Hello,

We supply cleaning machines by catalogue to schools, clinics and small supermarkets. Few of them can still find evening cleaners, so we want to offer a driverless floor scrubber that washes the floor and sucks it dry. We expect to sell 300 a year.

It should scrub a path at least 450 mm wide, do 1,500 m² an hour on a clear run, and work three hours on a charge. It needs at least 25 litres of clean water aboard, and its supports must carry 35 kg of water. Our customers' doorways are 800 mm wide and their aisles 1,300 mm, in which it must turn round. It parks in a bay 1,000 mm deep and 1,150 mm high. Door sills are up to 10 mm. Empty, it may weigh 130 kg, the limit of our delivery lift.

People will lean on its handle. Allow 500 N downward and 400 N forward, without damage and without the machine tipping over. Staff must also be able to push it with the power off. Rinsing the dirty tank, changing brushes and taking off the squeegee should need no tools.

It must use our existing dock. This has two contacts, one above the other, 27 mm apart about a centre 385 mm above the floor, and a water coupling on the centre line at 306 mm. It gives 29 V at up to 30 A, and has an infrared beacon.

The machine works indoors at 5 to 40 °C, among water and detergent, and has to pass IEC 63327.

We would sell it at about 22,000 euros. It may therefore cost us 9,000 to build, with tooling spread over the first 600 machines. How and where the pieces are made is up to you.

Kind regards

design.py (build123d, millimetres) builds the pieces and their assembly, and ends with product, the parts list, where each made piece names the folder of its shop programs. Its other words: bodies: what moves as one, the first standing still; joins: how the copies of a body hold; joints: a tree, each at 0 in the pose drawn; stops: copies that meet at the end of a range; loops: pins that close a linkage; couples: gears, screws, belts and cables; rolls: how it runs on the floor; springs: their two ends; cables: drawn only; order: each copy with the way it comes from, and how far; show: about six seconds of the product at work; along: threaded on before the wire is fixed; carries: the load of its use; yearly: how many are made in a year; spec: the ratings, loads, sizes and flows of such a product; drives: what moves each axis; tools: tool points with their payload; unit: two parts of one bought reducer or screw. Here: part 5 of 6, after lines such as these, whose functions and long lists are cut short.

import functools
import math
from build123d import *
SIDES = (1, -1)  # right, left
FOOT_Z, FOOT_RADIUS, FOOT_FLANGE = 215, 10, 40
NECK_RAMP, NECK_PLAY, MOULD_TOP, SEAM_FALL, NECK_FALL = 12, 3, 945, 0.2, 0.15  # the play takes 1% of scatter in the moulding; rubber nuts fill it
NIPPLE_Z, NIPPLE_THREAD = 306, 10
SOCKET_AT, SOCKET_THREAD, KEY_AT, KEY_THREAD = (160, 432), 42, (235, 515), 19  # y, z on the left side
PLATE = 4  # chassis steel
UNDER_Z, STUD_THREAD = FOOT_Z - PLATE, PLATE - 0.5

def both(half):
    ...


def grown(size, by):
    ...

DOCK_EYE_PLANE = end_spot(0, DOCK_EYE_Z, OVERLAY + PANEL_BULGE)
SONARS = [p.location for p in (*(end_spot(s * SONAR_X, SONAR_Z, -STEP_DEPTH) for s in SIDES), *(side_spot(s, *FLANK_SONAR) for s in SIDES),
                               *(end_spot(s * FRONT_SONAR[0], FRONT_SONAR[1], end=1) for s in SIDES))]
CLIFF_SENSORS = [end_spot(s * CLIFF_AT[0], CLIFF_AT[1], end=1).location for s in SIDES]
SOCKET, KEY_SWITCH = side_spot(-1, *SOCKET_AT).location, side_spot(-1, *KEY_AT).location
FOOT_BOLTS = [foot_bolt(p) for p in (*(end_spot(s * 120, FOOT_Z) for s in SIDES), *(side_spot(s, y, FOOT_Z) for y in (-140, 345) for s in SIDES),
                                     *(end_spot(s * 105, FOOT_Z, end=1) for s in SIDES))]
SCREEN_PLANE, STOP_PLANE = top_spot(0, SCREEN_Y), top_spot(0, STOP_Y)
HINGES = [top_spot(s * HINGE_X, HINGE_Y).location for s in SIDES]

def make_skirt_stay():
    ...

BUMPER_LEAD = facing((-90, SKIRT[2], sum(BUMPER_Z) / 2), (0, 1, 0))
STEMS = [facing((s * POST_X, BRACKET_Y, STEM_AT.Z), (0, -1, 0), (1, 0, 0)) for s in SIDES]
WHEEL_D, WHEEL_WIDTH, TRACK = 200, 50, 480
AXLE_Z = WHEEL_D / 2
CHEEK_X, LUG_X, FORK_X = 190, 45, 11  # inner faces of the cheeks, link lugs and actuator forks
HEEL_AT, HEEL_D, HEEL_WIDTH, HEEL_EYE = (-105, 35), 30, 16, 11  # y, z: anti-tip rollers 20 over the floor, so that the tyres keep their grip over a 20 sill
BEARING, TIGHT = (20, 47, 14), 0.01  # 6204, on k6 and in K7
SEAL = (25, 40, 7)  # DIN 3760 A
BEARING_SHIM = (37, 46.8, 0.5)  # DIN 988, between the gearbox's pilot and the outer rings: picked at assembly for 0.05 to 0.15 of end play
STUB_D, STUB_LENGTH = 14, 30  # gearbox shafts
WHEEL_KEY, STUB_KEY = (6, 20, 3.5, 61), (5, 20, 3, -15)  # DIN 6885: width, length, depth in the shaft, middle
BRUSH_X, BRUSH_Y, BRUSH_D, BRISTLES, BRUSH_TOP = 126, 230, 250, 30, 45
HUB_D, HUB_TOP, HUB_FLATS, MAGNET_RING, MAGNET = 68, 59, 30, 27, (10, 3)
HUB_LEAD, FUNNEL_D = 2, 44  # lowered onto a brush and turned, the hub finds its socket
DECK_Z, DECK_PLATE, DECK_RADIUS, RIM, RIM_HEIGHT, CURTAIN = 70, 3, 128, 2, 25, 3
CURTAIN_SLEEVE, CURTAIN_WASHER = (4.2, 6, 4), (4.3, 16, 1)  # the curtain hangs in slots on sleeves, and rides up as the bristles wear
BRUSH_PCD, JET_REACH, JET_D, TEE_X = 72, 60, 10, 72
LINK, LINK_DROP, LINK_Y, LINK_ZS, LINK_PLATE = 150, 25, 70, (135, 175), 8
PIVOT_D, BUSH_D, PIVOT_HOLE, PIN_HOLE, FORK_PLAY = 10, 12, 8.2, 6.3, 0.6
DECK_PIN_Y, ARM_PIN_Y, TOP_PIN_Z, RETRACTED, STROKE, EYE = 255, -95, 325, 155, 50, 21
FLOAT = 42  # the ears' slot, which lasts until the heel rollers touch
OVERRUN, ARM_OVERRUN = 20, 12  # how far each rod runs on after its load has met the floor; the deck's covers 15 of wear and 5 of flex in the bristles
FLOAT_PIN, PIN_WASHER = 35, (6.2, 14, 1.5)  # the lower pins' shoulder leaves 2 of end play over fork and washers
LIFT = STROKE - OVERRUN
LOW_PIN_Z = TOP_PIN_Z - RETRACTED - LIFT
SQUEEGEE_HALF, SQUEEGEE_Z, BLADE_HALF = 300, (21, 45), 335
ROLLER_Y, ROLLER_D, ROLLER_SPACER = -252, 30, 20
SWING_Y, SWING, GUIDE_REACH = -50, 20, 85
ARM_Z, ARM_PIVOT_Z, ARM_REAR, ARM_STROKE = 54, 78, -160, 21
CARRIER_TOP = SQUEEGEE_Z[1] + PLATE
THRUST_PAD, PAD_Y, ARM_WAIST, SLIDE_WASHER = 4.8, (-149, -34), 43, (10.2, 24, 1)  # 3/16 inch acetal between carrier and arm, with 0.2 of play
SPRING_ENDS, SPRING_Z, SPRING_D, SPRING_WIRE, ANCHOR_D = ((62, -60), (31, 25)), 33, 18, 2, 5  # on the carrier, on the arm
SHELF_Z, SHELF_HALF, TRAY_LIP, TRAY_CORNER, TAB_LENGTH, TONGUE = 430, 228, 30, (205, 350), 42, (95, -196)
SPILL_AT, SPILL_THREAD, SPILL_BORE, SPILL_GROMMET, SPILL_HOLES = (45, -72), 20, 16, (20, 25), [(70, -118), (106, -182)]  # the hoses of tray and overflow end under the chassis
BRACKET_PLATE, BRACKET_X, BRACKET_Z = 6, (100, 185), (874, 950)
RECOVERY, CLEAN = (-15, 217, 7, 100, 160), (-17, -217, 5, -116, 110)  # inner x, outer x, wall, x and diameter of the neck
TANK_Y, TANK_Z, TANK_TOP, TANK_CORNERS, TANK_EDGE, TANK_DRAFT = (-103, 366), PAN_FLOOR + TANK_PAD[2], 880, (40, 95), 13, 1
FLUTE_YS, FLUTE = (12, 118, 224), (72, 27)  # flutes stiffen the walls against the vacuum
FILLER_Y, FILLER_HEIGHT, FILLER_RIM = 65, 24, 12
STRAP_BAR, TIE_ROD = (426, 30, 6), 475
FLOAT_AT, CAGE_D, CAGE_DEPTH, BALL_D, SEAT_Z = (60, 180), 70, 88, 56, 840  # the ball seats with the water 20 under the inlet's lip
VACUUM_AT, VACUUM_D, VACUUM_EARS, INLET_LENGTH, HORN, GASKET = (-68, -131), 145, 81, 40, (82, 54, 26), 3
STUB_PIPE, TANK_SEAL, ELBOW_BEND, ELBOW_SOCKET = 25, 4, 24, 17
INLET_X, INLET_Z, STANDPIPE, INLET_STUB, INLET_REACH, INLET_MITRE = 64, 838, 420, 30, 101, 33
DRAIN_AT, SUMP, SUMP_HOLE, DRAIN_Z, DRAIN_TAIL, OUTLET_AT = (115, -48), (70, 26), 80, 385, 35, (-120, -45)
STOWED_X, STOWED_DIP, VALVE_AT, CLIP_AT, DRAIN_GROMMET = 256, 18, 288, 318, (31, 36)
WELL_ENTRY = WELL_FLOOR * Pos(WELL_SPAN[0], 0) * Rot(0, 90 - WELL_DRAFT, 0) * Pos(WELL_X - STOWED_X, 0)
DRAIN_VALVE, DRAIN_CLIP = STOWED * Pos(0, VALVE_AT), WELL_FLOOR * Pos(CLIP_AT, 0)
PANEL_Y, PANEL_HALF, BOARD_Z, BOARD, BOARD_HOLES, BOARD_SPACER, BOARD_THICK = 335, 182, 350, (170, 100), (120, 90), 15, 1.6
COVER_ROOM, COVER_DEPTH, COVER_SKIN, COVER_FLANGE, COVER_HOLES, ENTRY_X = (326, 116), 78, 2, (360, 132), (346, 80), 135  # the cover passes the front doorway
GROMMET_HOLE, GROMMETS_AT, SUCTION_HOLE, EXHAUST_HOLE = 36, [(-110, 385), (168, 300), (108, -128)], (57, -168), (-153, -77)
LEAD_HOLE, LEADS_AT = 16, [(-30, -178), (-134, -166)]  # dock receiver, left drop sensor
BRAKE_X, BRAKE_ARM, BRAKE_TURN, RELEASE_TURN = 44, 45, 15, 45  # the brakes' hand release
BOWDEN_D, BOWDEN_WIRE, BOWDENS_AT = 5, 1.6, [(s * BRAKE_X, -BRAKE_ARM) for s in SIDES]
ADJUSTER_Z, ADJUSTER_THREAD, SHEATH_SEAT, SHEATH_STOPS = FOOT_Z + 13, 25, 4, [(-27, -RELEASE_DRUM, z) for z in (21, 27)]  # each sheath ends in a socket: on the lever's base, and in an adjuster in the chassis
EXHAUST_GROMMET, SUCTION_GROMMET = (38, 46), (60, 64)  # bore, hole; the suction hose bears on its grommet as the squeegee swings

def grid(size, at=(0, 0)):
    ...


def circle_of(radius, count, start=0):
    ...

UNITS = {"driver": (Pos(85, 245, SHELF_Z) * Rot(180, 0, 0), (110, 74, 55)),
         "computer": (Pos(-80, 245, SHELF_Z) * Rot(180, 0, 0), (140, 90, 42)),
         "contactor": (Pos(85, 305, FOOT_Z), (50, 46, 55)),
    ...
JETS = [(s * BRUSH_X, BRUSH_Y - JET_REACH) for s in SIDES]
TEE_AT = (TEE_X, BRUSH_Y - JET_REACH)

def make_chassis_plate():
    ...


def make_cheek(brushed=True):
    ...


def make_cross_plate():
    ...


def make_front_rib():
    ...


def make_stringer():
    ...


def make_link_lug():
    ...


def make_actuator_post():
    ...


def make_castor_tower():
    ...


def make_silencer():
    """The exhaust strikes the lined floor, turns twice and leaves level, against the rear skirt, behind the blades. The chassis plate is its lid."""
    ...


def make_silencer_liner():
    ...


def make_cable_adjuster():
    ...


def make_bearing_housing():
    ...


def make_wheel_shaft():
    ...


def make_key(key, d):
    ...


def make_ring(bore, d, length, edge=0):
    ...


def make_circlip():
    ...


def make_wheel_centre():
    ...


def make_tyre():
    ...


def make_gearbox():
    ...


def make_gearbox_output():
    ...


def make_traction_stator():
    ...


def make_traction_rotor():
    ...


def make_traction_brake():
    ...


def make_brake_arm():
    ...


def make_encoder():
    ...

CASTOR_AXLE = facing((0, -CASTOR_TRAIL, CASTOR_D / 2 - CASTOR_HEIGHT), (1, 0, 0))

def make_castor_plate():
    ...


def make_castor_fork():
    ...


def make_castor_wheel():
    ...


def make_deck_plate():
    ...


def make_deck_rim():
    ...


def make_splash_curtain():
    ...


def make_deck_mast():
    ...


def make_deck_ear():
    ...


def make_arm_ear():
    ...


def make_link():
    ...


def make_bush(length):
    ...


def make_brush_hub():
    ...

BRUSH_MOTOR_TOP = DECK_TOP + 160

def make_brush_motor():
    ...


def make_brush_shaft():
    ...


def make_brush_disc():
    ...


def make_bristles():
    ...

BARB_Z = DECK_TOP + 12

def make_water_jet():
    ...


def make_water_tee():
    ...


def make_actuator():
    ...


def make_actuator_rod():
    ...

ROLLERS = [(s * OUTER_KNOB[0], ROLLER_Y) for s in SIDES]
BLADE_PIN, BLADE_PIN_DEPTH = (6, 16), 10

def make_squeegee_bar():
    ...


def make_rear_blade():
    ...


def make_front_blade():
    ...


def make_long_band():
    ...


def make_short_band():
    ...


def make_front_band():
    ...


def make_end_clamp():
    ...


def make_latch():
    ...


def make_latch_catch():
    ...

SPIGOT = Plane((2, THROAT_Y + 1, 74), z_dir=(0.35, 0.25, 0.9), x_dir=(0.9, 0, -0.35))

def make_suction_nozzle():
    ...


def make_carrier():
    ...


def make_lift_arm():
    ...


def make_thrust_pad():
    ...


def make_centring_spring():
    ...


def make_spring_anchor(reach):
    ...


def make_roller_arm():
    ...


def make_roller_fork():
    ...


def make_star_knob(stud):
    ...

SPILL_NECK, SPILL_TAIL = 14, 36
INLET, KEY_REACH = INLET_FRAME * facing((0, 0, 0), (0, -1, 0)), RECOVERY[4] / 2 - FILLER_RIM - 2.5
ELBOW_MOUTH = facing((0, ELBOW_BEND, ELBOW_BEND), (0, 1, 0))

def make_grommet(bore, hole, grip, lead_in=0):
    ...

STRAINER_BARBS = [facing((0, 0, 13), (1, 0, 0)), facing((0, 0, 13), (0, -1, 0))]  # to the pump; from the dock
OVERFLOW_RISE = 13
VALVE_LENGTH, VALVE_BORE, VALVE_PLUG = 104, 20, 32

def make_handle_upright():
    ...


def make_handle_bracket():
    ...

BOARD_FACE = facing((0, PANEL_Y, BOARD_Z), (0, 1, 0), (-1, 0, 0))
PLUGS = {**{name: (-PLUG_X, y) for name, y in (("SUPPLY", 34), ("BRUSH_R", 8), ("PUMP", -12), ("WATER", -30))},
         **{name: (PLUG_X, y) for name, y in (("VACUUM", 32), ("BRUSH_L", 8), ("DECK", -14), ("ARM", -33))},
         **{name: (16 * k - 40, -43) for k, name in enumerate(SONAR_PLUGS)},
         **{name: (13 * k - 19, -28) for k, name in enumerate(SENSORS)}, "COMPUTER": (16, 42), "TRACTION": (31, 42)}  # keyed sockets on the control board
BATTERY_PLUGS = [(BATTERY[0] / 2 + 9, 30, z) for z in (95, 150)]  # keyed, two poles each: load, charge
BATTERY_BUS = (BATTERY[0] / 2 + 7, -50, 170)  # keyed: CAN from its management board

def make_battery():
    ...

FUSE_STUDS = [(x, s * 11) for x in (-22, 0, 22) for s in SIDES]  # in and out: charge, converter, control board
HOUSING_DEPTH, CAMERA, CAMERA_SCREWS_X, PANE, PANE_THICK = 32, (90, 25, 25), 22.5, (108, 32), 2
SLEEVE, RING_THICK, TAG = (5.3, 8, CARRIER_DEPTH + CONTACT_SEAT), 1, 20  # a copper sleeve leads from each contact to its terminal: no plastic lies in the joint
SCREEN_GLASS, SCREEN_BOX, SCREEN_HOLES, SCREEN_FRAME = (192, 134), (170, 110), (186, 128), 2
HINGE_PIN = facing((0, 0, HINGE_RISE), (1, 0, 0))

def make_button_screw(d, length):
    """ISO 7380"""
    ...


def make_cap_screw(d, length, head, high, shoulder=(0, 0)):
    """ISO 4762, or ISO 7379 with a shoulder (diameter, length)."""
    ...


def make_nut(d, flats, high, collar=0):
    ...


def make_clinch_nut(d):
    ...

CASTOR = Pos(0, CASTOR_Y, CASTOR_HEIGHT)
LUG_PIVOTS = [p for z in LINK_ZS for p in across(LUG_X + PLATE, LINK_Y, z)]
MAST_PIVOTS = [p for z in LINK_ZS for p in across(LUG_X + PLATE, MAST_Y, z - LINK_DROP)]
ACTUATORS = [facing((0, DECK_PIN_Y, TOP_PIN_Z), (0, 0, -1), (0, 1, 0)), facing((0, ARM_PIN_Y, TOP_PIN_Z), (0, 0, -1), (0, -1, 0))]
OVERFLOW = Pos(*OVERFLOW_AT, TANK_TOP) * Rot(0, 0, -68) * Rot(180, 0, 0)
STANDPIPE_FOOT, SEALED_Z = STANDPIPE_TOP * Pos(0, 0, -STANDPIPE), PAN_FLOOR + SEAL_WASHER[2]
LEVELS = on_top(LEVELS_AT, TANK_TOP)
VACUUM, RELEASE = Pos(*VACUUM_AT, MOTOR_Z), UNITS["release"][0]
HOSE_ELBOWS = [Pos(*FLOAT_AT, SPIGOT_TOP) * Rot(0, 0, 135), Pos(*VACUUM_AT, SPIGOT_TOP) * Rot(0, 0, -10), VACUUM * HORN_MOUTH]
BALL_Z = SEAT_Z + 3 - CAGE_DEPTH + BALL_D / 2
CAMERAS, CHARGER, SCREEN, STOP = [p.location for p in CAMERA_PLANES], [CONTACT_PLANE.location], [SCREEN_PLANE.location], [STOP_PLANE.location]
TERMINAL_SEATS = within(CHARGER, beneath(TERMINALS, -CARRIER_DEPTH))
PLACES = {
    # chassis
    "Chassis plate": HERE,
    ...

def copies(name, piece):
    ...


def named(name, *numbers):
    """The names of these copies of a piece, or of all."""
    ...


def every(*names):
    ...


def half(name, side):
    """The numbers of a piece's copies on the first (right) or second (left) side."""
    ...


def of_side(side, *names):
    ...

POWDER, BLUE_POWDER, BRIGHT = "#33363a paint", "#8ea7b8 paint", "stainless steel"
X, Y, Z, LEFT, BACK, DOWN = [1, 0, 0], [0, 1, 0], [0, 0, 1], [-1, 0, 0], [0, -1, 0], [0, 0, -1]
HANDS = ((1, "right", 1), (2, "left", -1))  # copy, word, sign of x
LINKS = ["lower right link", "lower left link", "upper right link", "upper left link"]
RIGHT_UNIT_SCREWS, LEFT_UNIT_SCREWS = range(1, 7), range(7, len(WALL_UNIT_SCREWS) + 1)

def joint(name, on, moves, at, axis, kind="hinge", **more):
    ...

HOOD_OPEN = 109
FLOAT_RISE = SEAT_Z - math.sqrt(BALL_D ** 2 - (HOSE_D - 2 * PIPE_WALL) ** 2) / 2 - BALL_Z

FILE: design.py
JOINTS = [
    *[joint(f"{hand} wheel", "frame", f"{hand} wheel", (s * TRACK / 2, 0, AXLE_Z), LEFT) for _, hand, s in HANDS],
    *[joint(f"{hand} rotor", "frame", f"{hand} rotor", (s * CHEEK_X / 2, 0, AXLE_Z), LEFT) for _, hand, s in HANDS],
    joint("castor swivel", "frame", "castor fork", CASTOR.position, Z),
    joint("castor wheel", "castor fork", "castor wheel", (CASTOR * CASTOR_AXLE).position, LEFT),
    *[joint(f"{hand} heel roller", "frame", f"{hand} heel roller", (s * (CHEEK_X - HEEL_WIDTH / 2), *HEEL_AT), LEFT) for _, hand, s in HANDS],
    *[joint(link, "frame", link, pivot.position, X) for link, pivot in zip(LINKS, LUG_PIVOTS)],
    joint("deck pivot", LINKS[0], "deck", MAST_PIVOTS[0].position, X),
    *[joint(f"{hand} brush", "deck", f"{hand} brush", (s * BRUSH_X, BRUSH_Y, DECK_Z), [0, 0, s]) for _, hand, s in HANDS],
    joint("deck actuator", "frame", "deck actuator", ACTUATORS[0].position, X),
    joint("deck lift", "deck actuator", "deck rod", (0, DECK_PIN_Y, LOW_PIN_Z), Z, "slide", range=[-OVERRUN, LIFT], after={"deck float": 0}),
    joint("lift arm", "frame", "lift arm", (0, LINK_Y, ARM_PIVOT_Z), X),
    joint("squeegee actuator", "frame", "squeegee actuator", ACTUATORS[1].position, X),
    joint("squeegee lift", "squeegee actuator", "squeegee rod", (0, ARM_PIN_Y, LOW_PIN_Z), Z, "slide", range=[-ARM_OVERRUN, ARM_STROKE],
          after={"squeegee float": 0}),  # its upper end switch is set to 40 at the blade
    *[joint(f"{load} float", body, f"{load} pin", (0, y, LOW_PIN_Z), DOWN, "slide", range=[0, FLOAT], after={f"{load} lift": -run}, holds_by="load")
      for load, body, y, run in (("deck", "deck", DECK_PIN_Y, OVERRUN), ("squeegee", "lift arm", ARM_PIN_Y, ARM_OVERRUN))],
    *[joint(f"{hand} curtain", "deck", f"{hand} curtain", (s * BRUSH_X, BRUSH_Y, DECK_Z), Z, "slide", range=[0, OVERRUN], holds_by="load") for _, hand, s in HANDS],
    joint("squeegee swing", "lift arm", "squeegee", (0, SWING_Y, CARRIER_TOP), Z, range=[-SWING, SWING]),
    *[joint(f"{hand} support wheel", "squeegee", f"{hand} support wheel", (*ROLLERS[k - 1], ROLLER_D / 2), LEFT) for k, hand, _ in HANDS],
    joint("vacuum fan", "frame", "fan", VACUUM.position, Z),
    joint("float", "frame", "float", (*FLOAT_AT, BALL_Z), Z, "slide", range=[0, FLOAT_RISE], holds_by="load"),
    joint("drain valve", "frame", "drain handle", DRAIN_VALVE.position, list(Plane(DRAIN_VALVE).z_dir), range=[0, 90], holds_by=["Drain valve-1", "Drain handle-1"]),
    joint("brake release", "frame", "release lever", RELEASE.position, Y, range=[0, RELEASE_TURN], holds_by=["Release base-1", "Release lever-1"]),
    *[joint(f"{hand} brake arm", "frame", f"{hand} brake arm", (s * BRAKE_X, 0, AXLE_Z), LEFT, range=[0, BRAKE_TURN]) for _, hand, s in HANDS],
    joint("hood", "frame", "hood", (HINGES[0] * HINGE_PIN).position, LEFT, range=[0, HOOD_OPEN], holds_by=["Fixed leaf-1", "Moving leaf-1"]),
]


# ---------------------------------------------------------------- harness and hoses
def cable(d, finish, *corners):
    """A run past corners (x, y, z) on the frame, or (x, y, z, body); each is rounded as widely as its legs allow, up to six diameters."""
    at, bodies = [Vector(*c[:3]) for c in corners], [(*c, "frame")[3] for c in corners]
    legs = [b - a for a, b in zip(at, at[1:])]
    spans = [0, *(math.tan(math.radians(a.get_angle(b) / 2)) for a, b in zip(legs, legs[1:])), 0]
    stations = [(0, at[0], legs[0])]
    for k in range(1, len(legs)):
        reach = spans[k] * min(6 * d, *(legs[j].length / (spans[j] + spans[j + 1]) for j in (k - 1, k))) if spans[k] else 0
        stations += [(k, at[k] + leg.normalized() * (s * reach), leg) for s, leg in ((-1, legs[k - 1]), (1, legs[k]))]
    stations.append((-1, at[-1], legs[-1]))
    apart = [b for a, b in zip(stations, stations[1:-1]) if min((b[1] - a[1]).length, (b[1] - at[-1]).length) > 1]
    return {"d": d, "finish": finish, "through": [[bodies[k], list(p), list(way.normalized())] for k, p, way in (stations[0], *apart, stations[-1])]}


def bowden(start, end, *corners):
    """A sheath between two fixed stops, and its wire, which runs on at each end to a (body, point)."""
    sheath = cable(BOWDEN_D, "black rubber", *corners)
    way = sheath["through"]
    return sheath, {"d": BOWDEN_WIRE, "finish": BRIGHT, "through": [[start[0], list(start[1]), way[0][2]], *way, [end[0], list(end[1]), way[-1][2]]]}


def port(place, *at):
    return tuple((place * Pos(*at)).position)


def terminal(unit, *at):
    return port(UNITS[unit][0], *at)


def lead(place, depth, straight):
    """Out of the back of a fitting."""
    return port(place, 0, 0, -depth), port(place, 0, 0, -depth - straight)


def hose_tail(k, beyond=0):
    return port(HOSE_ELBOWS[k] * ELBOW_MOUTH, 0, 0, ELBOW_SOCKET + beyond)


def through_chassis(grommet, lane, low, high):
    x, y = (a + b for a, b in zip(GROMMETS_AT[grommet], circle_of(8, 6)[lane]))
    return (x, y, low), (x, y, high)


CHANNEL_X, CHANNEL_Y, ROOF_Z = -210, (-23, 197), TANK_TOP + 13


def lane_z(lane):
    return 284 + 6 * lane


def channel(lane, start):
    """Across behind the battery, and forward between it and the left wall."""
    return [(x, y, lane_z(lane)) for x, y in ((start, CHANNEL_Y[0]), (CHANNEL_X, CHANNEL_Y[0]), (CHANNEL_X, CHANNEL_Y[1]), (-ENTRY_X, CHANNEL_Y[1]))]


def riser(lane):
    """Down a flute of the clean tank, and in through the left wall's window."""
    y = FLUTE_YS[1] + 5 * (lane % 6) - 12
    return [(-206, y, ROOF_Z), (-210, y, 560), (-237, y - 40, 472), (-237, y - 60, lane_z(lane)), (CHANNEL_X, y, lane_z(lane))]


def to_relay(lane):
    return CHANNEL_X, terminal("relay", -UNITS["relay"][1][0] / 2, 0, 0)[1], lane_z(lane)


def to_computer(lane):
    x, y, z = terminal("computer", -UNITS["computer"][1][0] / 2, 12 * (lane - 12), 28)
    return [*riser(lane), (CHANNEL_X, CHANNEL_Y[1], lane_z(lane)), (x - 21, CHANNEL_Y[1], lane_z(lane)), (x - 21, y, z), (x, y, z)]


PLUG_HEIGHTS, SMALL_PLUG, CRIMP = {"SUPPLY": 28, "VACUUM": 18, "BRUSH_R": 18, "BRUSH_L": 18}, 12, 7  # over the board: the mated plugs, and where the wires end in them


def to_board(side, lane, plug, behind=58):
    """Through a grommet of the electrics plate, and in an arch down into a plug on the board."""
    x, z, arch = side * (ENTRY_X + 6 * (lane % 3 - 1)), BOARD_Z + 5 * (lane // 3 - 1.5), COVER_DEPTH - 8
    heights = arch, *grown((PLUG_HEIGHTS.get(plug, SMALL_PLUG), CRIMP), BOARD_SPACER + BOARD_THICK)
    return [(x, PANEL_Y - behind, z), (x, PANEL_Y + arch, z), *(port(BOARD_FACE, *PLUGS[plug], w) for w in heights)]


def round_plate(side, lane, plug):
    """From the nose round the end of the electrics plate."""
    return [(side * 192, 400, 368 + 3 * lane), (side * 192, PANEL_Y - 23, 368 + 3 * lane), *to_board(side, lane, plug, 23)]


def traction_lead(d, x, radius, lane):
    """Through the cross plate's right slot, along the cheek and up to the driver."""
    u, v = circle_of(7, 6)[lane]
    return cable(d, POWER if d > 5 else SIGNAL, (x, 0, AXLE_Z + radius), (x, 4, 157 + v), (146 + u, 14 - u, 157 + v), (146 + u, 85, 160 + v), (179 + u / 2, 160, 180 + v), (179 + u / 2, 255, 180 + v),
                 *through_chassis(1, lane, 180 + v, 262), (120 + u, 272 + v, 320), (120 + u, 272 + v, terminal("driver", 0, 0, UNITS["driver"][1][2])[2]))


POWER, SIGNAL, SAFETY, WATER = "#b02a20 rubber", "black rubber", "#d8b020 rubber", "#b8d4e0 plastic"
LETTER = {1: "_R", -1: "_L"}
BREAKER_IN, BREAKER_OUT = (terminal("breaker", x, 0, 61) for x in both(18))
CONTACTOR_OUT, CONTACTOR_IN = (terminal("contactor", x, 0, 60) for x in both(13))
SECOND_OUT, SECOND_IN = (terminal("second contactor", x, 0, 60) for x in both(13))
FUSES = [terminal("fuses", *stud, 30) for stud in FUSE_STUDS]
LOAD_PLUG, CHARGE_PLUG, BUS_PLUG = (port(PLACES["Battery"][0], *plug) for plug in (*BATTERY_PLUGS, BATTERY_BUS))
CHECK_LOOP = 198
# Rails; every cable has both its leads:
#   25.6 V, 100 A: battery -> breaker -> two contactors in series -> traction driver (2 x 15 A, 2 x 30 A peak), flat twin 2 x 16 mm2; by a 40 A fuse, control board (32 A), 2 x 6 mm2
#   25.6 V, 6 A: breaker -> 10 A fuse -> converter and safety relay, on with the key switch; 12 V, 10 A: converter -> computer
#   12 V and 5 V: computer -> screen, scanner, level sensors, cameras, sounder; 12 V and 3.3 V, 0.5 A: made on the control board
#   29 V, 30 A: dock contacts or side socket -> a diode each, so that neither is ever live from the other or the battery -> 40 A fuse -> the battery's charge port
# Traction driver: both motors, brakes and encoders; CAN to the control board, and on to the computer
# Control board: brushes (2 x 8 A), vacuum (14 A), pump and water valve, each by its own fuse; both actuators, cliff and drop sensors, dock receiver;
#   six sonars, each on a plug of its own with trigger and echo, fired in turn. It measures its supply and the current of each brush and of the vacuum:
#   a brush is cut off after 2 s over 10 A, or at once over 20 A, and no current (a blown fuse, an open cut-out) ends the job
# Computer: charge, current and alarms from the battery's CAN; "dock live" and "socket live" from the isolator. It heads for the dock at 20%,
#   and sounds a warning before it moves off by itself and while it reverses
# Safety relay: stop button (two channels), the release lever's switch and a plug in the side socket each drop both contactors and the driver's
#   safe torque off, and brakes and water valve shut. It resets only if both mirror contacts have closed; the first contactor then charges the
#   capacitors through 4.7 ohm across the second (5.4 A at most), which closes 0.5 s later;
#   the bumper works the driver's forward inhibit only, so that the robot can back off
# The body's leads are plugged in after it is lowered: at the rear hatch, the two doors and the open top
# Runs are tied to the walls, hoses have ear clips and studs have booted ring terminals; these are left undrawn
CABLES = [
    cable(8, POWER, LOAD_PLUG, (211, 205, 310), (159, 205, 310), BREAKER_IN),  # battery to breaker
    cable(8, POWER, BREAKER_OUT, (159, 305, 310), (98, 305, 310), CONTACTOR_IN),  # breaker to contactor
    cable(8, POWER, CONTACTOR_OUT, (72, 305, 352), (-47, 305, 352), SECOND_IN),  # first contactor to second
    cable(8, POWER, SECOND_OUT, (-73, 318, 372), (20, 318, 372), (72, 318, 402), (72, 282, 402)),  # second contactor to traction driver
    *[cable(3, POWER, terminal("precharge", x, 0, 20), terminal("precharge", x, -8, z), (stud[0], 288, FOOT_Z + z), stud) for x, z, stud in ((18, 66, SECOND_OUT), (-18, 76, SECOND_IN))],
    cable(7, POWER, SECOND_OUT, (-73, 288, 362), (60, 288, 362), (110, 292, 332), (150, 290, 332), (168, 277, 343), FUSES[4]),  # second contactor to the board's fuse
    cable(7, POWER, FUSES[5], *to_board(1, 7, "SUPPLY")),  # fuse to control board
    cable(5, POWER, BREAKER_OUT, (157, 262, 343), FUSES[2]),  # breaker to the converter's fuse
    cable(5, POWER, FUSES[3], (120, 255, 360), terminal("converter", 0, -20, 32)),  # fuse to converter
    *[cable(6, POWER, port(seat, TAG, 0, 3.5), port(seat, 90, 0, 6), (206, -170, 405 + 4 * s), (248, -90, 418 + 4 * s), (240, 150, 418 + 4 * s), (232, 205, 399 + 4 * s),
            terminal("isolator", -25, -4 * s, -12)) for s, seat in zip(SIDES, TERMINAL_SEATS)],  # dock contacts to isolator
    cable(7, POWER, port(SOCKET, -SOCKET_THREAD / 2, 0, -18), (-245, 340, 445), (-195, 410, 450), (195, 410, 450), (240, 350, 420), (232, 310, 399), terminal("isolator", 25, 0, -12)),  # side socket
    cable(7, POWER, terminal("isolator", -22, 0, 30), FUSES[1]),  # isolator to the charge fuse
    cable(7, POWER, FUSES[0], (190, 212, 343), (211, 192, 352), (211, 140, 365), CHARGE_PLUG),  # fuse to battery
    cable(4, SAFETY, (-250, 235, 504), (-240, 235, 365), (-240, 342, 365), (-205, 342, 365), terminal("converter", 45, -15, 15)),  # key switch to converter
    cable(4, SAFETY, terminal("converter", 0, -35, 16), terminal("relay", 0, 22.5, 16)),  # converter to safety relay
    cable(5, SAFETY, *[(*p, "hood") for p in lead(STOP[0], 40, 45)], (-50, 290, 900), (-150, 260, ROOF_Z), (-175, 135, ROOF_Z), *riser(5), to_relay(5)),  # stop button
    cable(4, SAFETY, terminal("release", -18, 9, 12), (138, -122, lane_z(4)), *channel(4, 138)[:2], to_relay(4)),  # release lever's switch
    cable(4, SAFETY, *lead(BUMPER_LEAD, 2, 45), *through_chassis(0, 3, 160, 254), (-112, 314, 254), (-190, 314, 305), terminal("relay", 45, 0, 30)),  # bumper to safety relay
    cable(5, SAFETY, terminal("relay", 15, 0, 60), (-110, 270, 305), (-50, 276, 350), (40, 276, 350), (36, 305, 255), terminal("contactor", -25, 0, 40)),  # coils and mirror contacts
    cable(5, SAFETY, terminal("relay", 15, -12, 60), (-105, 264, 293), (-60, 260, 290), (-60, 260, 255), terminal("second contactor", 0, -23, 40)),
    cable(4, SAFETY, port(SOCKET, 0, -SOCKET_THREAD / 2, -18), (-250, 165, 345), (-238, 345, 335), (-205, 345, 317), terminal("relay", 45, 12, 15)),  # side socket's interlock
    cable(4, SIGNAL, BUS_PLUG, (*BUS_PLUG[:2], 416), (-60, 120, 416), terminal("computer", 20, 45, 14)),  # battery's CAN
    cable(4, SIGNAL, terminal("isolator", 10, 0, 24), (172, 265, 399), (172, 178, 416), (-40, 178, 416), terminal("computer", 40, 45, 14)),  # isolator's status
    cable(4, SAFETY, terminal("relay", -15, 10, 60), (-100, 240, 315), (-30, 232, 350), (10, 222, 400), terminal("driver", -55, 23, 30)),  # safe torque off, forward inhibit
    *[traction_lead(d, s * x, radius, 2 * k + (s < 0)) for k, (d, x, radius) in enumerate(((7, 75, 30), (4, 52, 28), (4, 21, 22))) for s in SIDES],  # motors, brakes, encoders
    *[run for (_, hand, s), (x, y, z), adjuster in zip(HANDS, SHEATH_STOPS, PLACES["Cable adjuster"]) for run in bowden(
        ("release lever", terminal("release", 0, y, z)), (f"{hand} brake arm", (s * BRAKE_X, -BRAKE_ARM, AXLE_Z)),
        terminal("release", x, y, z), terminal("release", x - 50, y, z), (120 + 4 * s, -120, 740), (120 + 4 * s, -120, 365), (120 + 4 * s, -36, 325 - 4 * s),
        *[(30, -29, 285), (-20, -29, 285)] * (s < 0), port(adjuster, 0, 0, 52), port(adjuster, 0, 0, SHEATH_SEAT))],
    cable(4, SIGNAL, terminal("driver", 20, -37, 28), (105, 305, 402), *to_board(1, 10, "TRACTION", 30)),  # traction driver's CAN
    *[cable(6, POWER, (s * BRUSH_X, BRUSH_Y - 20, BRUSH_MOTOR_TOP, "deck"), (s * 105, BRUSH_Y - 20, 345), *to_board(s, 3, "BRUSH" + LETTER[s])) for s in SIDES],  # brush motors
    cable(5, SIGNAL, (0, 217, 311, "deck actuator"), (0, 215, 348), (-100, 222, 352), *to_board(-1, 6, "DECK")),
    cable(5, SIGNAL, (0, -57, 311, "squeegee actuator"), (0, -57, 345), *channel(8, -70), *to_board(-1, 4, "ARM")),
    cable(6, POWER, port(VACUUM, 0, 43, -100), *channel(7, VACUUM_AT[0]), *to_board(-1, 5, "VACUUM")),  # vacuum motor
    cable(4, SIGNAL, terminal("pump", -24, 0, 60), (90, -72, 302), *channel(2, 90)[:3], (-60, CHANNEL_Y[1], 346), (90, CHANNEL_Y[1], 346), *to_board(1, 0, "PUMP")),  # pump
    cable(4, SIGNAL, terminal("valve", 0, 14, 55), *through_chassis(2, 1, 156, 300), *channel(1, 100)[:3], (-60, CHANNEL_Y[1], 341), (96, CHANNEL_Y[1], 341), *to_board(1, 1, "WATER")),  # water valve
    *[run for (k, _, s), (rear, flank) in zip(HANDS, ((2, 5), (0, 7))) for run in (  # sonars
        cable(3, SIGNAL, *lead(SONARS[k - 1], 22, 12), (s * 130, -208, 470), (s * 190, -165, 480), (s * 232, -80, 490), (s * 222, 290, 490), (s * 184, 390, 480),
              *round_plate(s, rear, "REAR" + LETTER[s])),
        cable(3, SIGNAL, *lead(SONARS[k + 1], 22, 22), (s * 192, 396, 470), *round_plate(s, flank, "FLANK" + LETTER[s])),
        cable(3, SIGNAL, *lead(SONARS[k + 3], 22, 30), *round_plate(s, 8, "FRONT" + LETTER[s])))],
    *[cable(3, SIGNAL, *lead(sensor, 18, 30), *round_plate(s, 11, "CLIFF" + LETTER[s])) for s, sensor in zip(SIDES, CLIFF_SENSORS)],
    cable(3, SIGNAL, (-36, -199, 206), (-36, -190, 206), (-34, -186, 192), (*LEADS_AT[0], 192), (*LEADS_AT[0], 245), *channel(0, -100), *to_board(-1, 9, "DOCK")),  # dock receiver
    cable(3, SIGNAL, terminal("right drop", -16, 0, 18), *through_chassis(2, 5, 193, 305), *channel(3, 110), *to_board(-1, 1, "DROP_R")),  # drop sensors, for reversing
    cable(3, SIGNAL, terminal("left drop", 16, 0, 18), terminal("left drop", 30, 0, 18), (*LEADS_AT[1], 193), (*LEADS_AT[1], 240), *channel(6, -112), *to_board(-1, 2, "DROP_L")),
    cable(4, SIGNAL, terminal("computer", 0, -45, 28), (-80, 305, 402), *to_board(-1, 10, "COMPUTER", 30)),  # computer's CAN
    cable(5, POWER, terminal("converter", 30, 22, 32), terminal("computer", -70, -40, 28)),  # computer's supply
    cable(5, SIGNAL, (-30, 405, 228), (-60, 400, 228), (-99, 358, 254), (-99, 308, 254), (-60, 308, 402), terminal("computer", 20, -45, 28)),  # laser scanner
    *[cable(4, SIGNAL, *lead(camera, HOUSING_DEPTH - 3, 35), (x, 392, 490), (x, 392, z), (x, 308, z), (-120, 308, z), terminal("computer", -40, -45, SHELF_Z - z))
      for camera, x, z in zip(CAMERAS[1:], (-202, -208), (410, 416))],  # front cameras
    cable(4, SIGNAL, *lead(CAMERAS[0], HOUSING_DEPTH - 3, 35), (-10, -110, 884), (-28, 134, 884), *to_computer(10)),  # rear camera
    cable(4, SIGNAL, *lead(DOCK_EYE_PLANE.location, 20, 60), (0, -120, 884), (-22, 140, 884), *to_computer(11)),  # dock camera
    cable(3, SIGNAL, *lead(LEVELS[0], -14.5, -18), (90, 210, ROOF_Z), (-160, 205, ROOF_Z), *to_computer(13)),  # level sensors
    cable(3, SIGNAL, *lead(LEVELS[1], -14.5, -18), *to_computer(14)),
    cable(6, SIGNAL, (*port(SCREEN[0], 60, SCREEN_BOX[1] / 2, -15), "hood"), (60, 90, 1012, "hood"), (75, 180, 975, "hood"), (100, 250, 900), (40, 325, 900), (-140, 290, ROOF_Z),
          *to_computer(9)),  # screen
    cable(2, BRIGHT, (*port(SCREEN[0], *grid(SCREEN_HOLES, (0, 4))[0], -7.5), "hood"), (125, CHECK_LOOP, 965), (165, CHECK_LOOP, 925), (185, 60, 920),
          port(STEMS[0], 0, 0, -BRACKET_PLATE - 4)),  # the hood's check wire, its eyes under two screws
    cable(38, "black rubber", (*port(SPIGOT.location, 0, 0, 25), "squeegee"), port(SPIGOT.location, 0, 0, 100), (*SUCTION_HOLE, FOOT_Z),
          *lead(STANDPIPE_FOOT, 0, 60)[::-1]),  # stretch hose, suction
    cable(38, "black rubber", hose_tail(0), hose_tail(0, 70), hose_tail(1)),  # float to vacuum pipe
    cable(38, "black rubber", hose_tail(2), hose_tail(2, 30), (*EXHAUST_HOLE, 250), (*EXHAUST_HOLE, UNDER_Z - 15)),  # exhaust, into the silencer
    cable(DRAIN_GROMMET[0], "black rubber", (DRAIN_AT[0] + DRAIN_TAIL, DRAIN_AT[1], DRAIN_Z), port(WELL_ENTRY, 0, 0, -85), port(WELL_ENTRY, 0, 0, 15),
          *[port(DRAIN_VALVE, 0, -VALVE_LENGTH / 2 - straight) for straight in (45, 0)]),  # stretch hose, drain: unclipped, it draws out to 0.5 m, to a bucket or a gully
    cable(SPILL_GROMMET[0], WATER, *lead(PLACES["Tray outlet"][0], SPILL_TAIL, 25), (*SPILL_HOLES[0], 290), (*SPILL_HOLES[0], 150)),  # drip tray to floor
    cable(SPILL_GROMMET[0], WATER, *[port(OVERFLOW, x, 0, -OVERFLOW_RISE) for x in (DRAIN_TAIL, 95)], (-24, -160, 740), (45, -195, 680), (125, -180, 520), (125, -180, 400),
          (*SPILL_HOLES[1], 280), (*SPILL_HOLES[1], 165)),  # clean tank's overflow to floor
    cable(11, WATER, port(PLACES["Fill elbow"][0], 26, 0, 14), (70, -206, NIPPLE_Z), (70, -210, 480), (-120, -175, 720), (-120, -120, 820), (-120, -120, ROOF_Z),
          port(PLACES["Strainer"][0] * STRAINER_BARBS[1], 0, 0, 40)),  # dock to clean tank
    cable(11, WATER, port(PLACES["Strainer"][0] * STRAINER_BARBS[0], 0, 0, 40), (24, -45, ROOF_Z), (24, -125, ROOF_Z), (24, -125, 700), (106, -125, 540), (106, -125, 345), terminal("pump", 43, 15, 120),
          terminal("pump", 43, 15, 79)),  # strainer to pump
    cable(11, WATER, terminal("pump", 43, -15, 79), terminal("pump", 43, -15, 116), *through_chassis(2, 4, 176, 331)[::-1], terminal("valve", 0, 32, 32)),  # pump to valve
    cable(11, WATER, terminal("valve", 0, -32, 32), (108, 70, 172), (96, 125, 172), (*TEE_AT, 165), (*TEE_AT, BARB_Z + 22, "deck")),  # valve to deck
    *[cable(11, WATER, (TEE_X + s * 22, y, BARB_Z, "deck"), (x - s * 22, y, BARB_Z, "deck")) for s, (x, y) in zip(SIDES, JETS)],
    cable(3, SIGNAL, terminal("sounder", 0, 14, 10), terminal("sounder", 0, 25, 10), (-141, -145, 965), (-141, -105, 965), (-165, -75, ROOF_Z), (-195, 40, ROOF_Z), *to_computer(12)),  # sounder
]

# ---------------------------------------------------------------- order of assembly
def put(names, way, travel):
    return [{"put": names, "from": list(way), "travel": travel}]


def moved_in(names, *path):
    return [{"put": names, "path": [list(move) for move in path]}]


def fit(name, travel, numbers=()):
    """Copies go in along their own z axes, from the -z side if the travel is negative; parallel ones share a step."""
    steps = {}
    for k in numbers or range(1, len(PLACES[name]) + 1):
        way = Plane(PLACES[name][k - 1]).z_dir * math.copysign(1, travel)
        steps.setdefault(tuple(round(v, 5) + 0.0 for v in way), []).append(f"{name}-{k}")
    return [step for way, names in steps.items() for step in put(names, way, abs(travel))]


def fit_inside(name, travel):
    """Copies are lowered into the open body, then go in along their own z axes."""
    return [step for copy, place in zip(named(name), PLACES[name]) for step in moved_in([copy], Plane(place).z_dir * travel, (0, 0, MOULD_TOP + 30 - place.position.Z))]


def group(name, first, *steps):
    return [{"group": name, "steps": [{"put": [first]}] + [s for some in steps for s in some]}]


def hub_steps(k, hand, s):
    rings = [put([f"Bearing outer ring-{n}", f"Bearing inner ring-{n}"], (-s, 0, 0), 45) for n in reversed(half("Bearing outer ring", k))]
    return [*group(f"{hand} hub", f"Bearing housing-{k}", *rings, fit("Shaft seal", 15, [k]), fit("Wheel shaft", 90, [k]), fit("Circlip", -45, [k]),
                   fit("Bearing shim", -45, [k]), put([f"Gearbox key-{k}", f"Wheel key-{k}"], Y, 15)),
            *moved_in(of_side(k, "Traction gearbox", "Gearbox output", "Traction stator", "Traction rotor", "Traction brake", "Brake arm", "Traction encoder"), (-s * 12, 0, 0), (0, 0, -90)),
            *put([f"@{hand} hub"], (s, 0, 0), 50), *fit("Housing screw", 30, half("Housing screw", k))]


def float_steps(k):
    under_nut, under_head = half("Float washer", k)
    return [*fit("Float washer", 10, [under_head]), *fit("Float pin", 50, [k]), *fit("Float washer", -15, [under_nut]), *fit("Float nut", 12, [k])]


ORDER = [
    {"put": ["Chassis plate-1"]}, *put(["Cross plate-1", "Front rib-1"], DOWN, 20), *put(named("Link lug"), DOWN, 100), *put(named("Stringer"), DOWN, 100),
    *put(named("Cheek"), DOWN, 100), *put(named("Skirt stay"), DOWN, 100),
    *put(["Castor tower-1"], DOWN, 20), *[step for post in named("Actuator post") for step in put([post], Z, 20)],
    *fit("Handle upright", 20), *put(named("Handle bracket"), BACK, 20),
    *fit("Chassis nut", 10), *fit("Chassis grommet", -15), *fit("Lead grommet", -15), *fit("Spill grommet", -15), *fit("Exhaust grommet", -15), *fit("Suction grommet", -15),
    *fit("Adjuster nut", 10), *fit("Cable adjuster", 30),
    *group("silencer", "Silencer-1", fit("Silencer liner", 70)), *put(["@silencer"], DOWN, 200), *fit("Silencer screw", 200),
    *fit("Skirt stud", 10), *fit("Heel roller", 20), *fit("Heel axle", 35), *fit("Heel nut", 15),
    *put(every("Castor plate", "Castor fork", "Castor wheel"), DOWN, 30), *fit("Castor bolt", 22), *fit("Castor nut", 20),
    *[step for hand in HANDS for step in hub_steps(*hand)],
    *[step for k, link in enumerate(LINKS, 1) for step in group(link, f"Link-{k}", fit("Link bush", -15, [k, k + len(LINKS)]))],
    *group("deck", "Deck plate-1", *[put([lug], Z, 20) for lug in every("Deck ear", "Deck mast")], *[put([rim], DOWN, 20) for rim in named("Deck rim")],
           *[put([f"Splash curtain-{k}"], DOWN, 40) for k, _, _ in HANDS], fit("Curtain sleeve", 10), fit("Curtain washer", 10), fit("Curtain screw", 15), fit("Curtain nut", 10),
           fit("Water jet", 20), fit("Water tee", 20), put(["Actuator-1", "Actuator rod-1"], Z, 60), float_steps(1),
           *[moved_in([f"@{link}"], (s * 3, 0, 0), (0, 0, 100)) for link, s in zip(LINKS, SIDES * 2)], fit("Mast pivot", 30), fit("Mast nut", 12),
           *[put(of_side(k, "Brush motor", "Brush shaft"), Z, 60) for k, _, _ in HANDS], fit("Brush motor screw", 20),
           put(named("Hub key"), X, 10), fit("Brush hub", -35), fit("Hub magnet", -20), fit("Hub washer", 10), fit("Hub screw", 15)),
    *put(["@deck"], DOWN, 330), *fit("Lug pivot", 30), *fit("Lug nut", 15), *fit("Actuator pin", 45, [1]), *fit("Actuator nut", 12, [1]),
    *group("carrier", "Carrier-1", fit("Carrier bush", -15), fit("Short anchor", 10)),
    *group("lift arm", "Lift arm-1", *[put([lug], Z, 20) for lug in named("Arm ear")], fit("Arm bush", -15), fit("Long anchor", 10),
           fit("Thrust pad", -20), put(["@carrier"], DOWN, 30), fit("Slide washer", -20), fit("Carrier pivot", 30), fit("Carrier nut", 80), put(named("Centring spring"), DOWN, 20),
           put(["Actuator-2", "Actuator rod-2"], Z, 60), float_steps(2)),
    *put(["@lift arm"], DOWN, 330), *fit("Arm pivot", 30),
    *[step for k, _, s in HANDS for step in moved_in([f"Arm nut-{k}"], (-s * 10.5, 0, 0), (0, 30, 20), (0, 272, 0), (0, 0, -110))],
    *fit("Actuator pin", 45, [2]), *fit("Actuator nut", 12, [2]),
    *[step for k, _, s in HANDS for step in put(of_side(k, "Wheel centre", "Tyre"), (s, 0, 0), 70)], *fit("Wheel washer", 10), *fit("Wheel screw", 25),
    *put(every("Contactor", "Precharge resistor", "Water pump", "Laser scanner"), Z, 60), *moved_in(["Water valve-1"], (0, 0, -6), (0, -45, 0), (0, 0, -60), (0, -200, 0)), *fit("Drop sensor", 30), *fit("Unit screw", 15),
    *fit("Dock receiver", -20), *fit("Receiver screw", 15),
    *group("right wall", "Right wall-1", fit("Clinch nut", 10, half("Clinch nut", 1)), fit("Battery nut", 10), fit("Wall unit nut", 10, RIGHT_UNIT_SCREWS),
           *[fit(unit, 60) for unit in ("Breaker", "Fuse block", "Charge isolator")], fit("Wall unit screw", 90, RIGHT_UNIT_SCREWS)),
    *group("left wall", "Left wall-1", fit("Clinch nut", 10, half("Clinch nut", 2)), fit("Wall unit nut", 10, LEFT_UNIT_SCREWS),
           fit("Converter", 60), fit("Safety relay", 60), fit("Wall unit screw", 90, LEFT_UNIT_SCREWS)),
    *put(["@right wall", "@left wall"], Z, 230), *fit("Wall screw", 230),
    *group("electrics", "Electrics plate-1", fit("Entry grommet", -15), fit("Board spacer", 10)),
    *moved_in(["@electrics"], (0, 5, 0), (0, 0, 230)), *fit("Plate screw", 230),
    *fit("Control board", 20), *fit("Board screw", 12), *fit("Electrics cover", 60), *fit("Cover screw", 12),
    *group("shelf", "Shelf-1", fit("Tab nut", 10), fit("Shelf stud", -20), fit("Vacuum stud", -25), fit("Traction driver", 30), fit("Computer", 30), fit("Shelf unit nut", 60),
           fit("Vacuum gasket", -40), put(every("Vacuum motor", "Vacuum fan"), DOWN, 60), fit("Vacuum nut", 150), fit("Hose elbow", 25, [3]),
           fit("Standpipe grommet", -15), put(["Drip tray-1"], Z, 40), fit("Sump seal", -15), fit("Tray outlet", 45), fit("Outlet nut", 40), fit("Tank pad", 30)),
    *moved_in(["@shelf"], (0, 0, 160), (0, 110, 0), (0, 0, 520)), *fit("Tray sleeve", 40), *fit("Sealing washer", 40), *fit("Shelf screw", 40), *fit("Crush sleeve", -25), *fit("Upright screw", 40), *fit("Tie rod", 50), *fit("Tie nut", TIE_ROD),
    *group("recovery tank", "Recovery tank-1", fit("Float seal", -15), fit("Drain seal", -15), fit("Drain elbow", -30), fit("Connector washer", 10), fit("Tank connector", 30),
           moved_in(["Connector nut-1"], Plane(INLET).z_dir * -160, (RECOVERY[3] - INLET_X, 0, 0), (0, 0, 120)),
           fit("Inlet pipe", 140), put(["Standpipe elbow-1"], Plane(INLET).z_dir, 25), fit("Standpipe", -25), fit("Long level seal", -15), fit("Level sensor", 25, [1]),
           moved_in(every("Float cage", "Float ball"), (0, 0, -40), (RECOVERY[3] - FLOAT_AT[0], FILLER_Y - FLOAT_AT[1], 0), (0, 0, 210))),
    *group("clean tank", "Clean tank-1", fit("Outlet seal", -15), fit("Strainer", 450), fit("Level seal", -15), fit("Level sensor", 25, [2]),
           fit("Overflow seal", -15), fit("Overflow elbow", -25)),
    *put(["@recovery tank"], Z, 550), *put(["@clean tank"], Z, 550), *fit("Tank strap", 30), *fit("Strap nut", 20),
    *fit("Debris basket", 150), *fit("Fill sieve", 150), *fit("Cleaning lid", 30), *fit("Tank lid", 30),
    *fit("Vacuum cuff", 40), *fit("Vacuum pipe", 60), *fit("Hose elbow", 30, [1, 2]), *put(every("Release base", "Release lever"), Z, 80), *fit("Release screw", 40),
    *fit("Sounder", 30), *fit("Sounder screw", 30),
    *group("body", "Body-1", *[moved_in([insert], (0, 0, 8), (-x / 3, -y / 3, 0), (0, 0, -40)) for insert, (x, y) in zip(named("Foot insert"), FOOT_BOLTS)],
           fit("Cover insert", 10), fit("Well nut", 15), fit("Camera housing", 45), fit("Depth camera", 40), fit("Housing shim", 10),
           fit("Camera clamp", -35), fit("Camera screw", 12), fit("Camera window", 10), fit("Contact carrier", 25), fit("Contact", 20),
           fit_inside("Contact screw", 70), fit_inside("Contact sleeve", -70), fit_inside("Ring terminal", 70), fit_inside("Terminal screw", 70),
           fit_inside("Carrier shim", 70), fit_inside("Contact clamp", -70), fit_inside("Clamp screw", 70),
           fit("Sonar", 30), fit_inside("Sonar nut", 120), fit("Cliff sensor", 30), fit_inside("Cliff nut", 120),
           fit("Fill nipple", 25), fit("Fill elbow", 15), fit("Charge socket", 30), fit("Socket nut", 25), fit("Key switch", 35), fit("Key nut", 30)),
    *put(["@body"], Z, 760),
    *put(named("Skirt rail"), DOWN, 100), *fit("Rail screw", 100),
    *put(["Right skirt-1"], X, 80), *put(["Left skirt-1"], LEFT, 80), *fit("Skirt washer", 10), *fit("Skirt screw", 20), *put(["Front skirt-1"], Y, 320), *put(["Rear skirt-1"], BACK, 240),
    *[step for name in ("Foot washer", "Foot bolt") for step in fit(name, 110, [1, 2]) + fit(name, 225, range(3, len(FOOT_BOLTS) + 1))],
    *put(["Bumper strip-1"], Y, 90), *put(["Band-1"], BACK, 320), *fit("Band clip", 10), *fit("Band screw", 15), *put(["Band bead-1"], BACK, 320),
    *group("rear panel", "Rear panel-1", fit("Dock camera", 30)), *put(["@rear panel"], BACK, 320), *fit("Panel screw", 12), *put(["Door-1"], Y, 60), *fit("Door screw", 12),
    *group("side door", "Side door-1", fit("Clip nut", 10), fit("Drain clip", 60), fit("Clip screw", 60), moved_in(["Drain grommet-1"], Plane(WELL_ENTRY).z_dir * 25, (60, 0, 0))),
    *put(["Battery-1"], X, 520), *fit("Battery bolt", 90), *put(["@side door"], X, 90), *fit("Thumb washer", 10), *fit("Thumb screw", 15),
    {"group": "drain valve", "steps": [{"put": every("Drain valve", "Drain handle")}, *fit("Drain cap", 20)]}, *put(["@drain valve"], X, 70),
    *group("hood", "Hood-1", put(every("Screen", "Screen glass", "Screen seal"), SCREEN_PLANE.z_dir, 35), fit("Screen frame", -30), fit("Screen screw", 10),
           put(every("Stop switch", "Stop head"), STOP_PLANE.z_dir, 50), fit("Stop nut", 45), fit("Hood hinge nut", 40)),
    *group("cap", "Cap-1", fit("Cap hinge nut", 220)),
    *put(["@cap"], Z, 200), *fit("Cap screw", 12),
    *group("push bar", "Push bar-1", fit("Bar stem", -20), fit("Bar plug", 15), put(named("Post sleeve"), Y, 90)),
    *put(["@push bar"], BACK, 90), *[step for k, _, s in HANDS for step in moved_in([f"Bar screw-{k}"], (0, 55, 0), (-s * 65, 0, 0), (0, 0, 120))],
    *put(["@hood"], Z, 80), *[step for k, _, _ in HANDS for step in put(of_side(k, "Fixed leaf", "Moving leaf"), Z, 50)], *fit("Cap hinge screw", 30), *fit("Hood hinge screw", 30),

    *[step for k, _, _ in HANDS for step in put(of_side(k, "Brush disc", "Brush bristles", "Brush ring"), DOWN, 55)],
    *group("long band", "Long band-1", fit("Latch catch", 10)), *group("short band", "Short band-1", fit("Band latch", 10)),
    *[step for k, hand, _ in HANDS for step in [{"group": f"{hand} roller", "steps": [
        {"put": of_side(k, "Roller fork", "Support wheel")}, *fit("Lower stem nut", -20, [k]), *fit("Roller arm", 20, [k]), *fit("Upper stem nut", 15, [k])]}]],
    *group("squeegee", "Squeegee bar-1", fit("Blade pin", 15), put(["Front blade-1"], Y, 20), put(["Front band-1"], Y, 20), fit("Blade screw", 15),
           put(["Rear blade-1"], BACK, 20), put(["@long band"], BACK, 20), moved_in(["@short band"], (2.6, -0.8, 0), (-5, -20, 0)), fit("End clamp", 10), fit("End screw", 20),
           fit("Suction nozzle", 20), fit("Nozzle screw", 20), fit("Roller spacer", 10), put(["@right roller", "@left roller"], Z, 60), fit("Outer knob", 45)),
    *put(["@squeegee"], BACK, 120), *fit("Inner knob", 25),
]

if __name__ == "__main__":
    assembly = Compound(children=[
        *copies("Chassis plate", make_chassis_plate()),  # Chassis plate
        *copies("Cheek", make_cheek()),  # Cheek
        *copies("Cross plate", make_cross_plate()),  # Cross plate
        *copies("Front rib", make_front_rib()),  # Front rib
        *copies("Stringer", make_stringer()),  # Stringer
        *copies("Link lug", make_link_lug()),  # Link lug
        *copies("Actuator post", make_actuator_post()),  # Actuator post
        *copies("Castor tower", make_castor_tower()),  # Castor tower
        *copies("Skirt stay", make_skirt_stay()),  # Skirt stay
        *copies("Handle upright", make_handle_upright()),  # Handle upright
        *copies("Handle bracket", make_handle_bracket()),  # Handle bracket
        *copies("Castor plate", make_castor_plate()),  # Castor plate
        *copies("Castor fork", make_castor_fork()),  # Castor fork
        *copies("Castor wheel", make_castor_wheel()),  # Castor wheel
        *copies("Castor bolt", make_button_screw(8, 25)),  # Castor bolt
        *copies("Castor nut", make_nut(8, 13, 6.8, 9.2)),  # Castor nut
        *copies("Heel roller", make_ring(PIVOT_D + 0.2, HEEL_D, HEEL_WIDTH - 0.3, 1)),  # Heel roller
        *copies("Heel axle", make_cap_screw(8, 13, 16, 7, (PIVOT_D, HEEL_WIDTH))),  # Heel axle
        *copies("Heel nut", make_nut(8, 13, 6.8, 9.2)),  # Heel nut
        *copies("Chassis nut", make_clinch_nut(6)),  # Chassis nut
        *copies("Chassis grommet", make_grommet(GROMMET_HOLE - 4, GROMMET_HOLE, PLATE)),  # Chassis grommet
        *copies("Lead grommet", make_grommet(LEAD_HOLE - 4, LEAD_HOLE, PLATE)),  # Lead grommet
        *copies("Spill grommet", make_grommet(*SPILL_GROMMET, PLATE)),  # Spill grommet
        *copies("Exhaust grommet", make_grommet(*EXHAUST_GROMMET, PLATE)),  # Exhaust grommet
        *copies("Suction grommet", make_grommet(*SUCTION_GROMMET, PLATE)),  # Suction grommet
        *copies("Silencer", make_silencer()),  # Silencer
        *copies("Silencer liner", make_silencer_liner()),  # Silencer liner
        *copies("Silencer screw", make_button_screw(4, 8)),  # Silencer screw
        *copies("Cable adjuster", make_cable_adjuster()),  # Cable adjuster
        *copies("Adjuster nut", make_nut(6, 10, 5.2)),  # Adjuster nut
        *copies("Traction gearbox", make_gearbox()),  # Traction gearbox
        *copies("Gearbox output", make_gearbox_output()),  # Gearbox output
        *copies("Traction stator", make_traction_stator()),  # Traction stator
        *copies("Traction rotor", make_traction_rotor()),  # Traction rotor
        *copies("Traction brake", make_traction_brake()),  # Traction brake
        *copies("Brake arm", make_brake_arm()),  # Brake arm
        *copies("Traction encoder", make_encoder()),  # Traction encoder
        *copies("Bearing housing", make_bearing_housing()),  # Bearing housing
        *copies("Bearing outer ring", make_ring(28.7, *BEARING[1:], 0.3)),  # Bearing outer ring
        *copies("Bearing inner ring", make_ring(BEARING[0], 28.6, BEARING[2])),  # Bearing inner ring
        *copies("Bearing shim", make_ring(*BEARING_SHIM)),  # Bearing shim
        *copies("Shaft seal", make_ring(*SEAL, 0.3)),  # Shaft seal
        *copies("Wheel shaft", make_wheel_shaft()),  # Wheel shaft
        *copies("Circlip", make_circlip()),  # Circlip
        *copies("Wheel key", make_key(WHEEL_KEY, BEARING[0])),  # Wheel key
        *copies("Gearbox key", make_key(STUB_KEY, STUB_D)),  # Gearbox key
        *copies("Housing screw", make_cap_screw(5, 25, 8.5, 5)),  # Housing screw
        *copies("Wheel centre", make_wheel_centre()),  # Wheel centre
        *copies("Tyre", make_tyre()),  # Tyre
        *copies("Wheel washer", make_ring(8.4, 30, 1.5)),  # Wheel washer
        *copies("Wheel screw", make_button_screw(8, 16)),  # Wheel screw
        *copies("Deck plate", make_deck_plate()),  # Deck plate
        *copies("Deck rim", make_deck_rim()),  # Deck rim
        *copies("Deck mast", make_deck_mast()),  # Deck mast
        *copies("Deck ear", make_deck_ear()),  # Deck ear
        *copies("Splash curtain", make_splash_curtain()),  # Splash curtain
        *copies("Curtain sleeve", make_ring(*CURTAIN_SLEEVE)),  # Curtain sleeve
        *copies("Curtain washer", make_ring(*CURTAIN_WASHER)),  # Curtain washer
        *copies("Curtain screw", make_button_screw(4, 16)),  # Curtain screw
        *copies("Curtain nut", make_nut(4, 7, 3.2, 5)),  # Curtain nut
        *copies("Link", make_link()),  # Link
        *copies("Link bush", make_bush(10)),  # Link bush
        *copies("Lug pivot", make_cap_screw(8, 13, 16, 7, (PIVOT_D, 10))),  # Lug pivot
        *copies("Lug nut", make_nut(8, 13, 6.8, 9.2)),  # Lug nut
        *copies("Mast pivot", make_cap_screw(8, 13, 16, 7, (PIVOT_D, 10))),  # Mast pivot
        *copies("Mast nut", make_nut(8, 13, 6.8, 9.2)),  # Mast nut
        *copies("Arm pivot", make_cap_screw(8, 13, 16, 7, (PIVOT_D, 10))),  # Arm pivot
        *copies("Arm nut", make_nut(8, 13, 6.8, 9.2)),  # Arm nut
        *copies("Carrier pivot", make_cap_screw(8, 13, 16, 7, (PIVOT_D, 10))),  # Carrier pivot
        *copies("Carrier nut", make_nut(8, 13, 6.8, 9.2)),  # Carrier nut
        *copies("Brush motor", make_brush_motor()),  # Brush motor
        *copies("Brush shaft", make_brush_shaft()),  # Brush shaft
        *copies("Brush motor screw", make_button_screw(6, 12)),  # Brush motor screw
        *copies("Hub key", make_key(STUB_KEY, STUB_D)),  # Hub key
        *copies("Brush hub", make_brush_hub()),  # Brush hub
        *copies("Hub magnet", make_ring(0, *MAGNET, 0.2)),  # Hub magnet
        *copies("Hub washer", make_ring(5.3, 20, 1.5)),  # Hub washer
        *copies("Hub screw", make_button_screw(5, 12)),  # Hub screw
        *copies("Brush disc", make_brush_disc()),  # Brush disc
        *copies("Brush bristles", make_bristles()),  # Brush bristles
        *copies("Brush ring", make_ring(FUNNEL_D, HUB_D, 2)),  # Brush ring
        *copies("Water jet", make_water_jet()),  # Water jet
        *copies("Water tee", make_water_tee()),  # Water tee
        *copies("Actuator", make_actuator()),  # Actuator
        *copies("Actuator rod", make_actuator_rod()),  # Actuator rod
        *copies("Actuator pin", make_cap_screw(5, 9.5, 10, 4.5, (6, 2 * (FORK_X + PLATE)))),  # Actuator pin
        *copies("Actuator nut", make_nut(5, 8, 4.7, 6.2)),  # Actuator nut
        *copies("Float pin", make_cap_screw(5, 9.5, 10, 4.5, (6, FLOAT_PIN))),  # Float pin
        *copies("Float washer", make_ring(*PIN_WASHER)),  # Float washer
        *copies("Float nut", make_nut(5, 8, 4.7, 6.2)),  # Float nut
        *copies("Lift arm", make_lift_arm()),  # Lift arm
        *copies("Arm ear", make_arm_ear()),  # Arm ear
        *copies("Arm bush", make_bush(7)),  # Arm bush
        *copies("Carrier", make_carrier()),  # Carrier
        *copies("Carrier bush", make_bush(10)),  # Carrier bush
        *copies("Thrust pad", make_thrust_pad()),  # Thrust pad
        *copies("Slide washer", make_ring(*SLIDE_WASHER)),  # Slide washer
        *copies("Long anchor", make_spring_anchor(ARM_Z - SPRING_Z)),  # Long anchor
        *copies("Short anchor", make_spring_anchor(SQUEEGEE_Z[1] - SPRING_Z)),  # Short anchor
        *copies("Centring spring", make_centring_spring()),  # Centring spring
        *copies("Squeegee bar", make_squeegee_bar()),  # Squeegee bar
        *copies("Blade pin", make_ring(0, *BLADE_PIN, 0.5)),  # Blade pin
        *copies("Rear blade", make_rear_blade()),  # Rear blade
        *copies("Front blade", make_front_blade()),  # Front blade
        *copies("Long band", make_long_band()),  # Long band
        *copies("Short band", make_short_band()),  # Short band
        *copies("Front band", make_front_band()),  # Front band
        *copies("End clamp", make_end_clamp()),  # End clamp
        *copies("End screw", make_button_screw(5, 16)),  # End screw
        *copies("Blade screw", make_button_screw(4, 12)),  # Blade screw
        *copies("Band latch", make_latch()),  # Band latch
        *copies("Latch catch", make_latch_catch()),  # Latch catch
        *copies("Suction nozzle", make_suction_nozzle()),  # Suction nozzle
        *copies("Nozzle screw", make_button_screw(5, 16)),  # Nozzle screw
        *copies("Inner knob", make_star_knob(20)),  # Inner knob
        *copies("Outer knob", make_star_knob(40)),  # Outer knob
        *copies("Roller spacer", make_ring(8.4, 20, ROLLER_SPACER)),  # Roller spacer
        *copies("Roller arm", make_roller_arm()),  # Roller arm
        *copies("Roller fork", make_roller_fork()),  # Roller fork
        *copies("Support wheel", make_ring(5.1, ROLLER_D, 13, 1.5)),  # Support wheel
        *copies("Lower stem nut", make_nut(8, 13, 4)),  # Lower stem nut
        *copies("Upper stem nut", make_nut(8, 13, 4)),  # Upper stem nut
        *copies("Battery", make_battery()),  # Battery
        *copies("Battery bolt", make_button_screw(6, 12)),  # Battery bolt
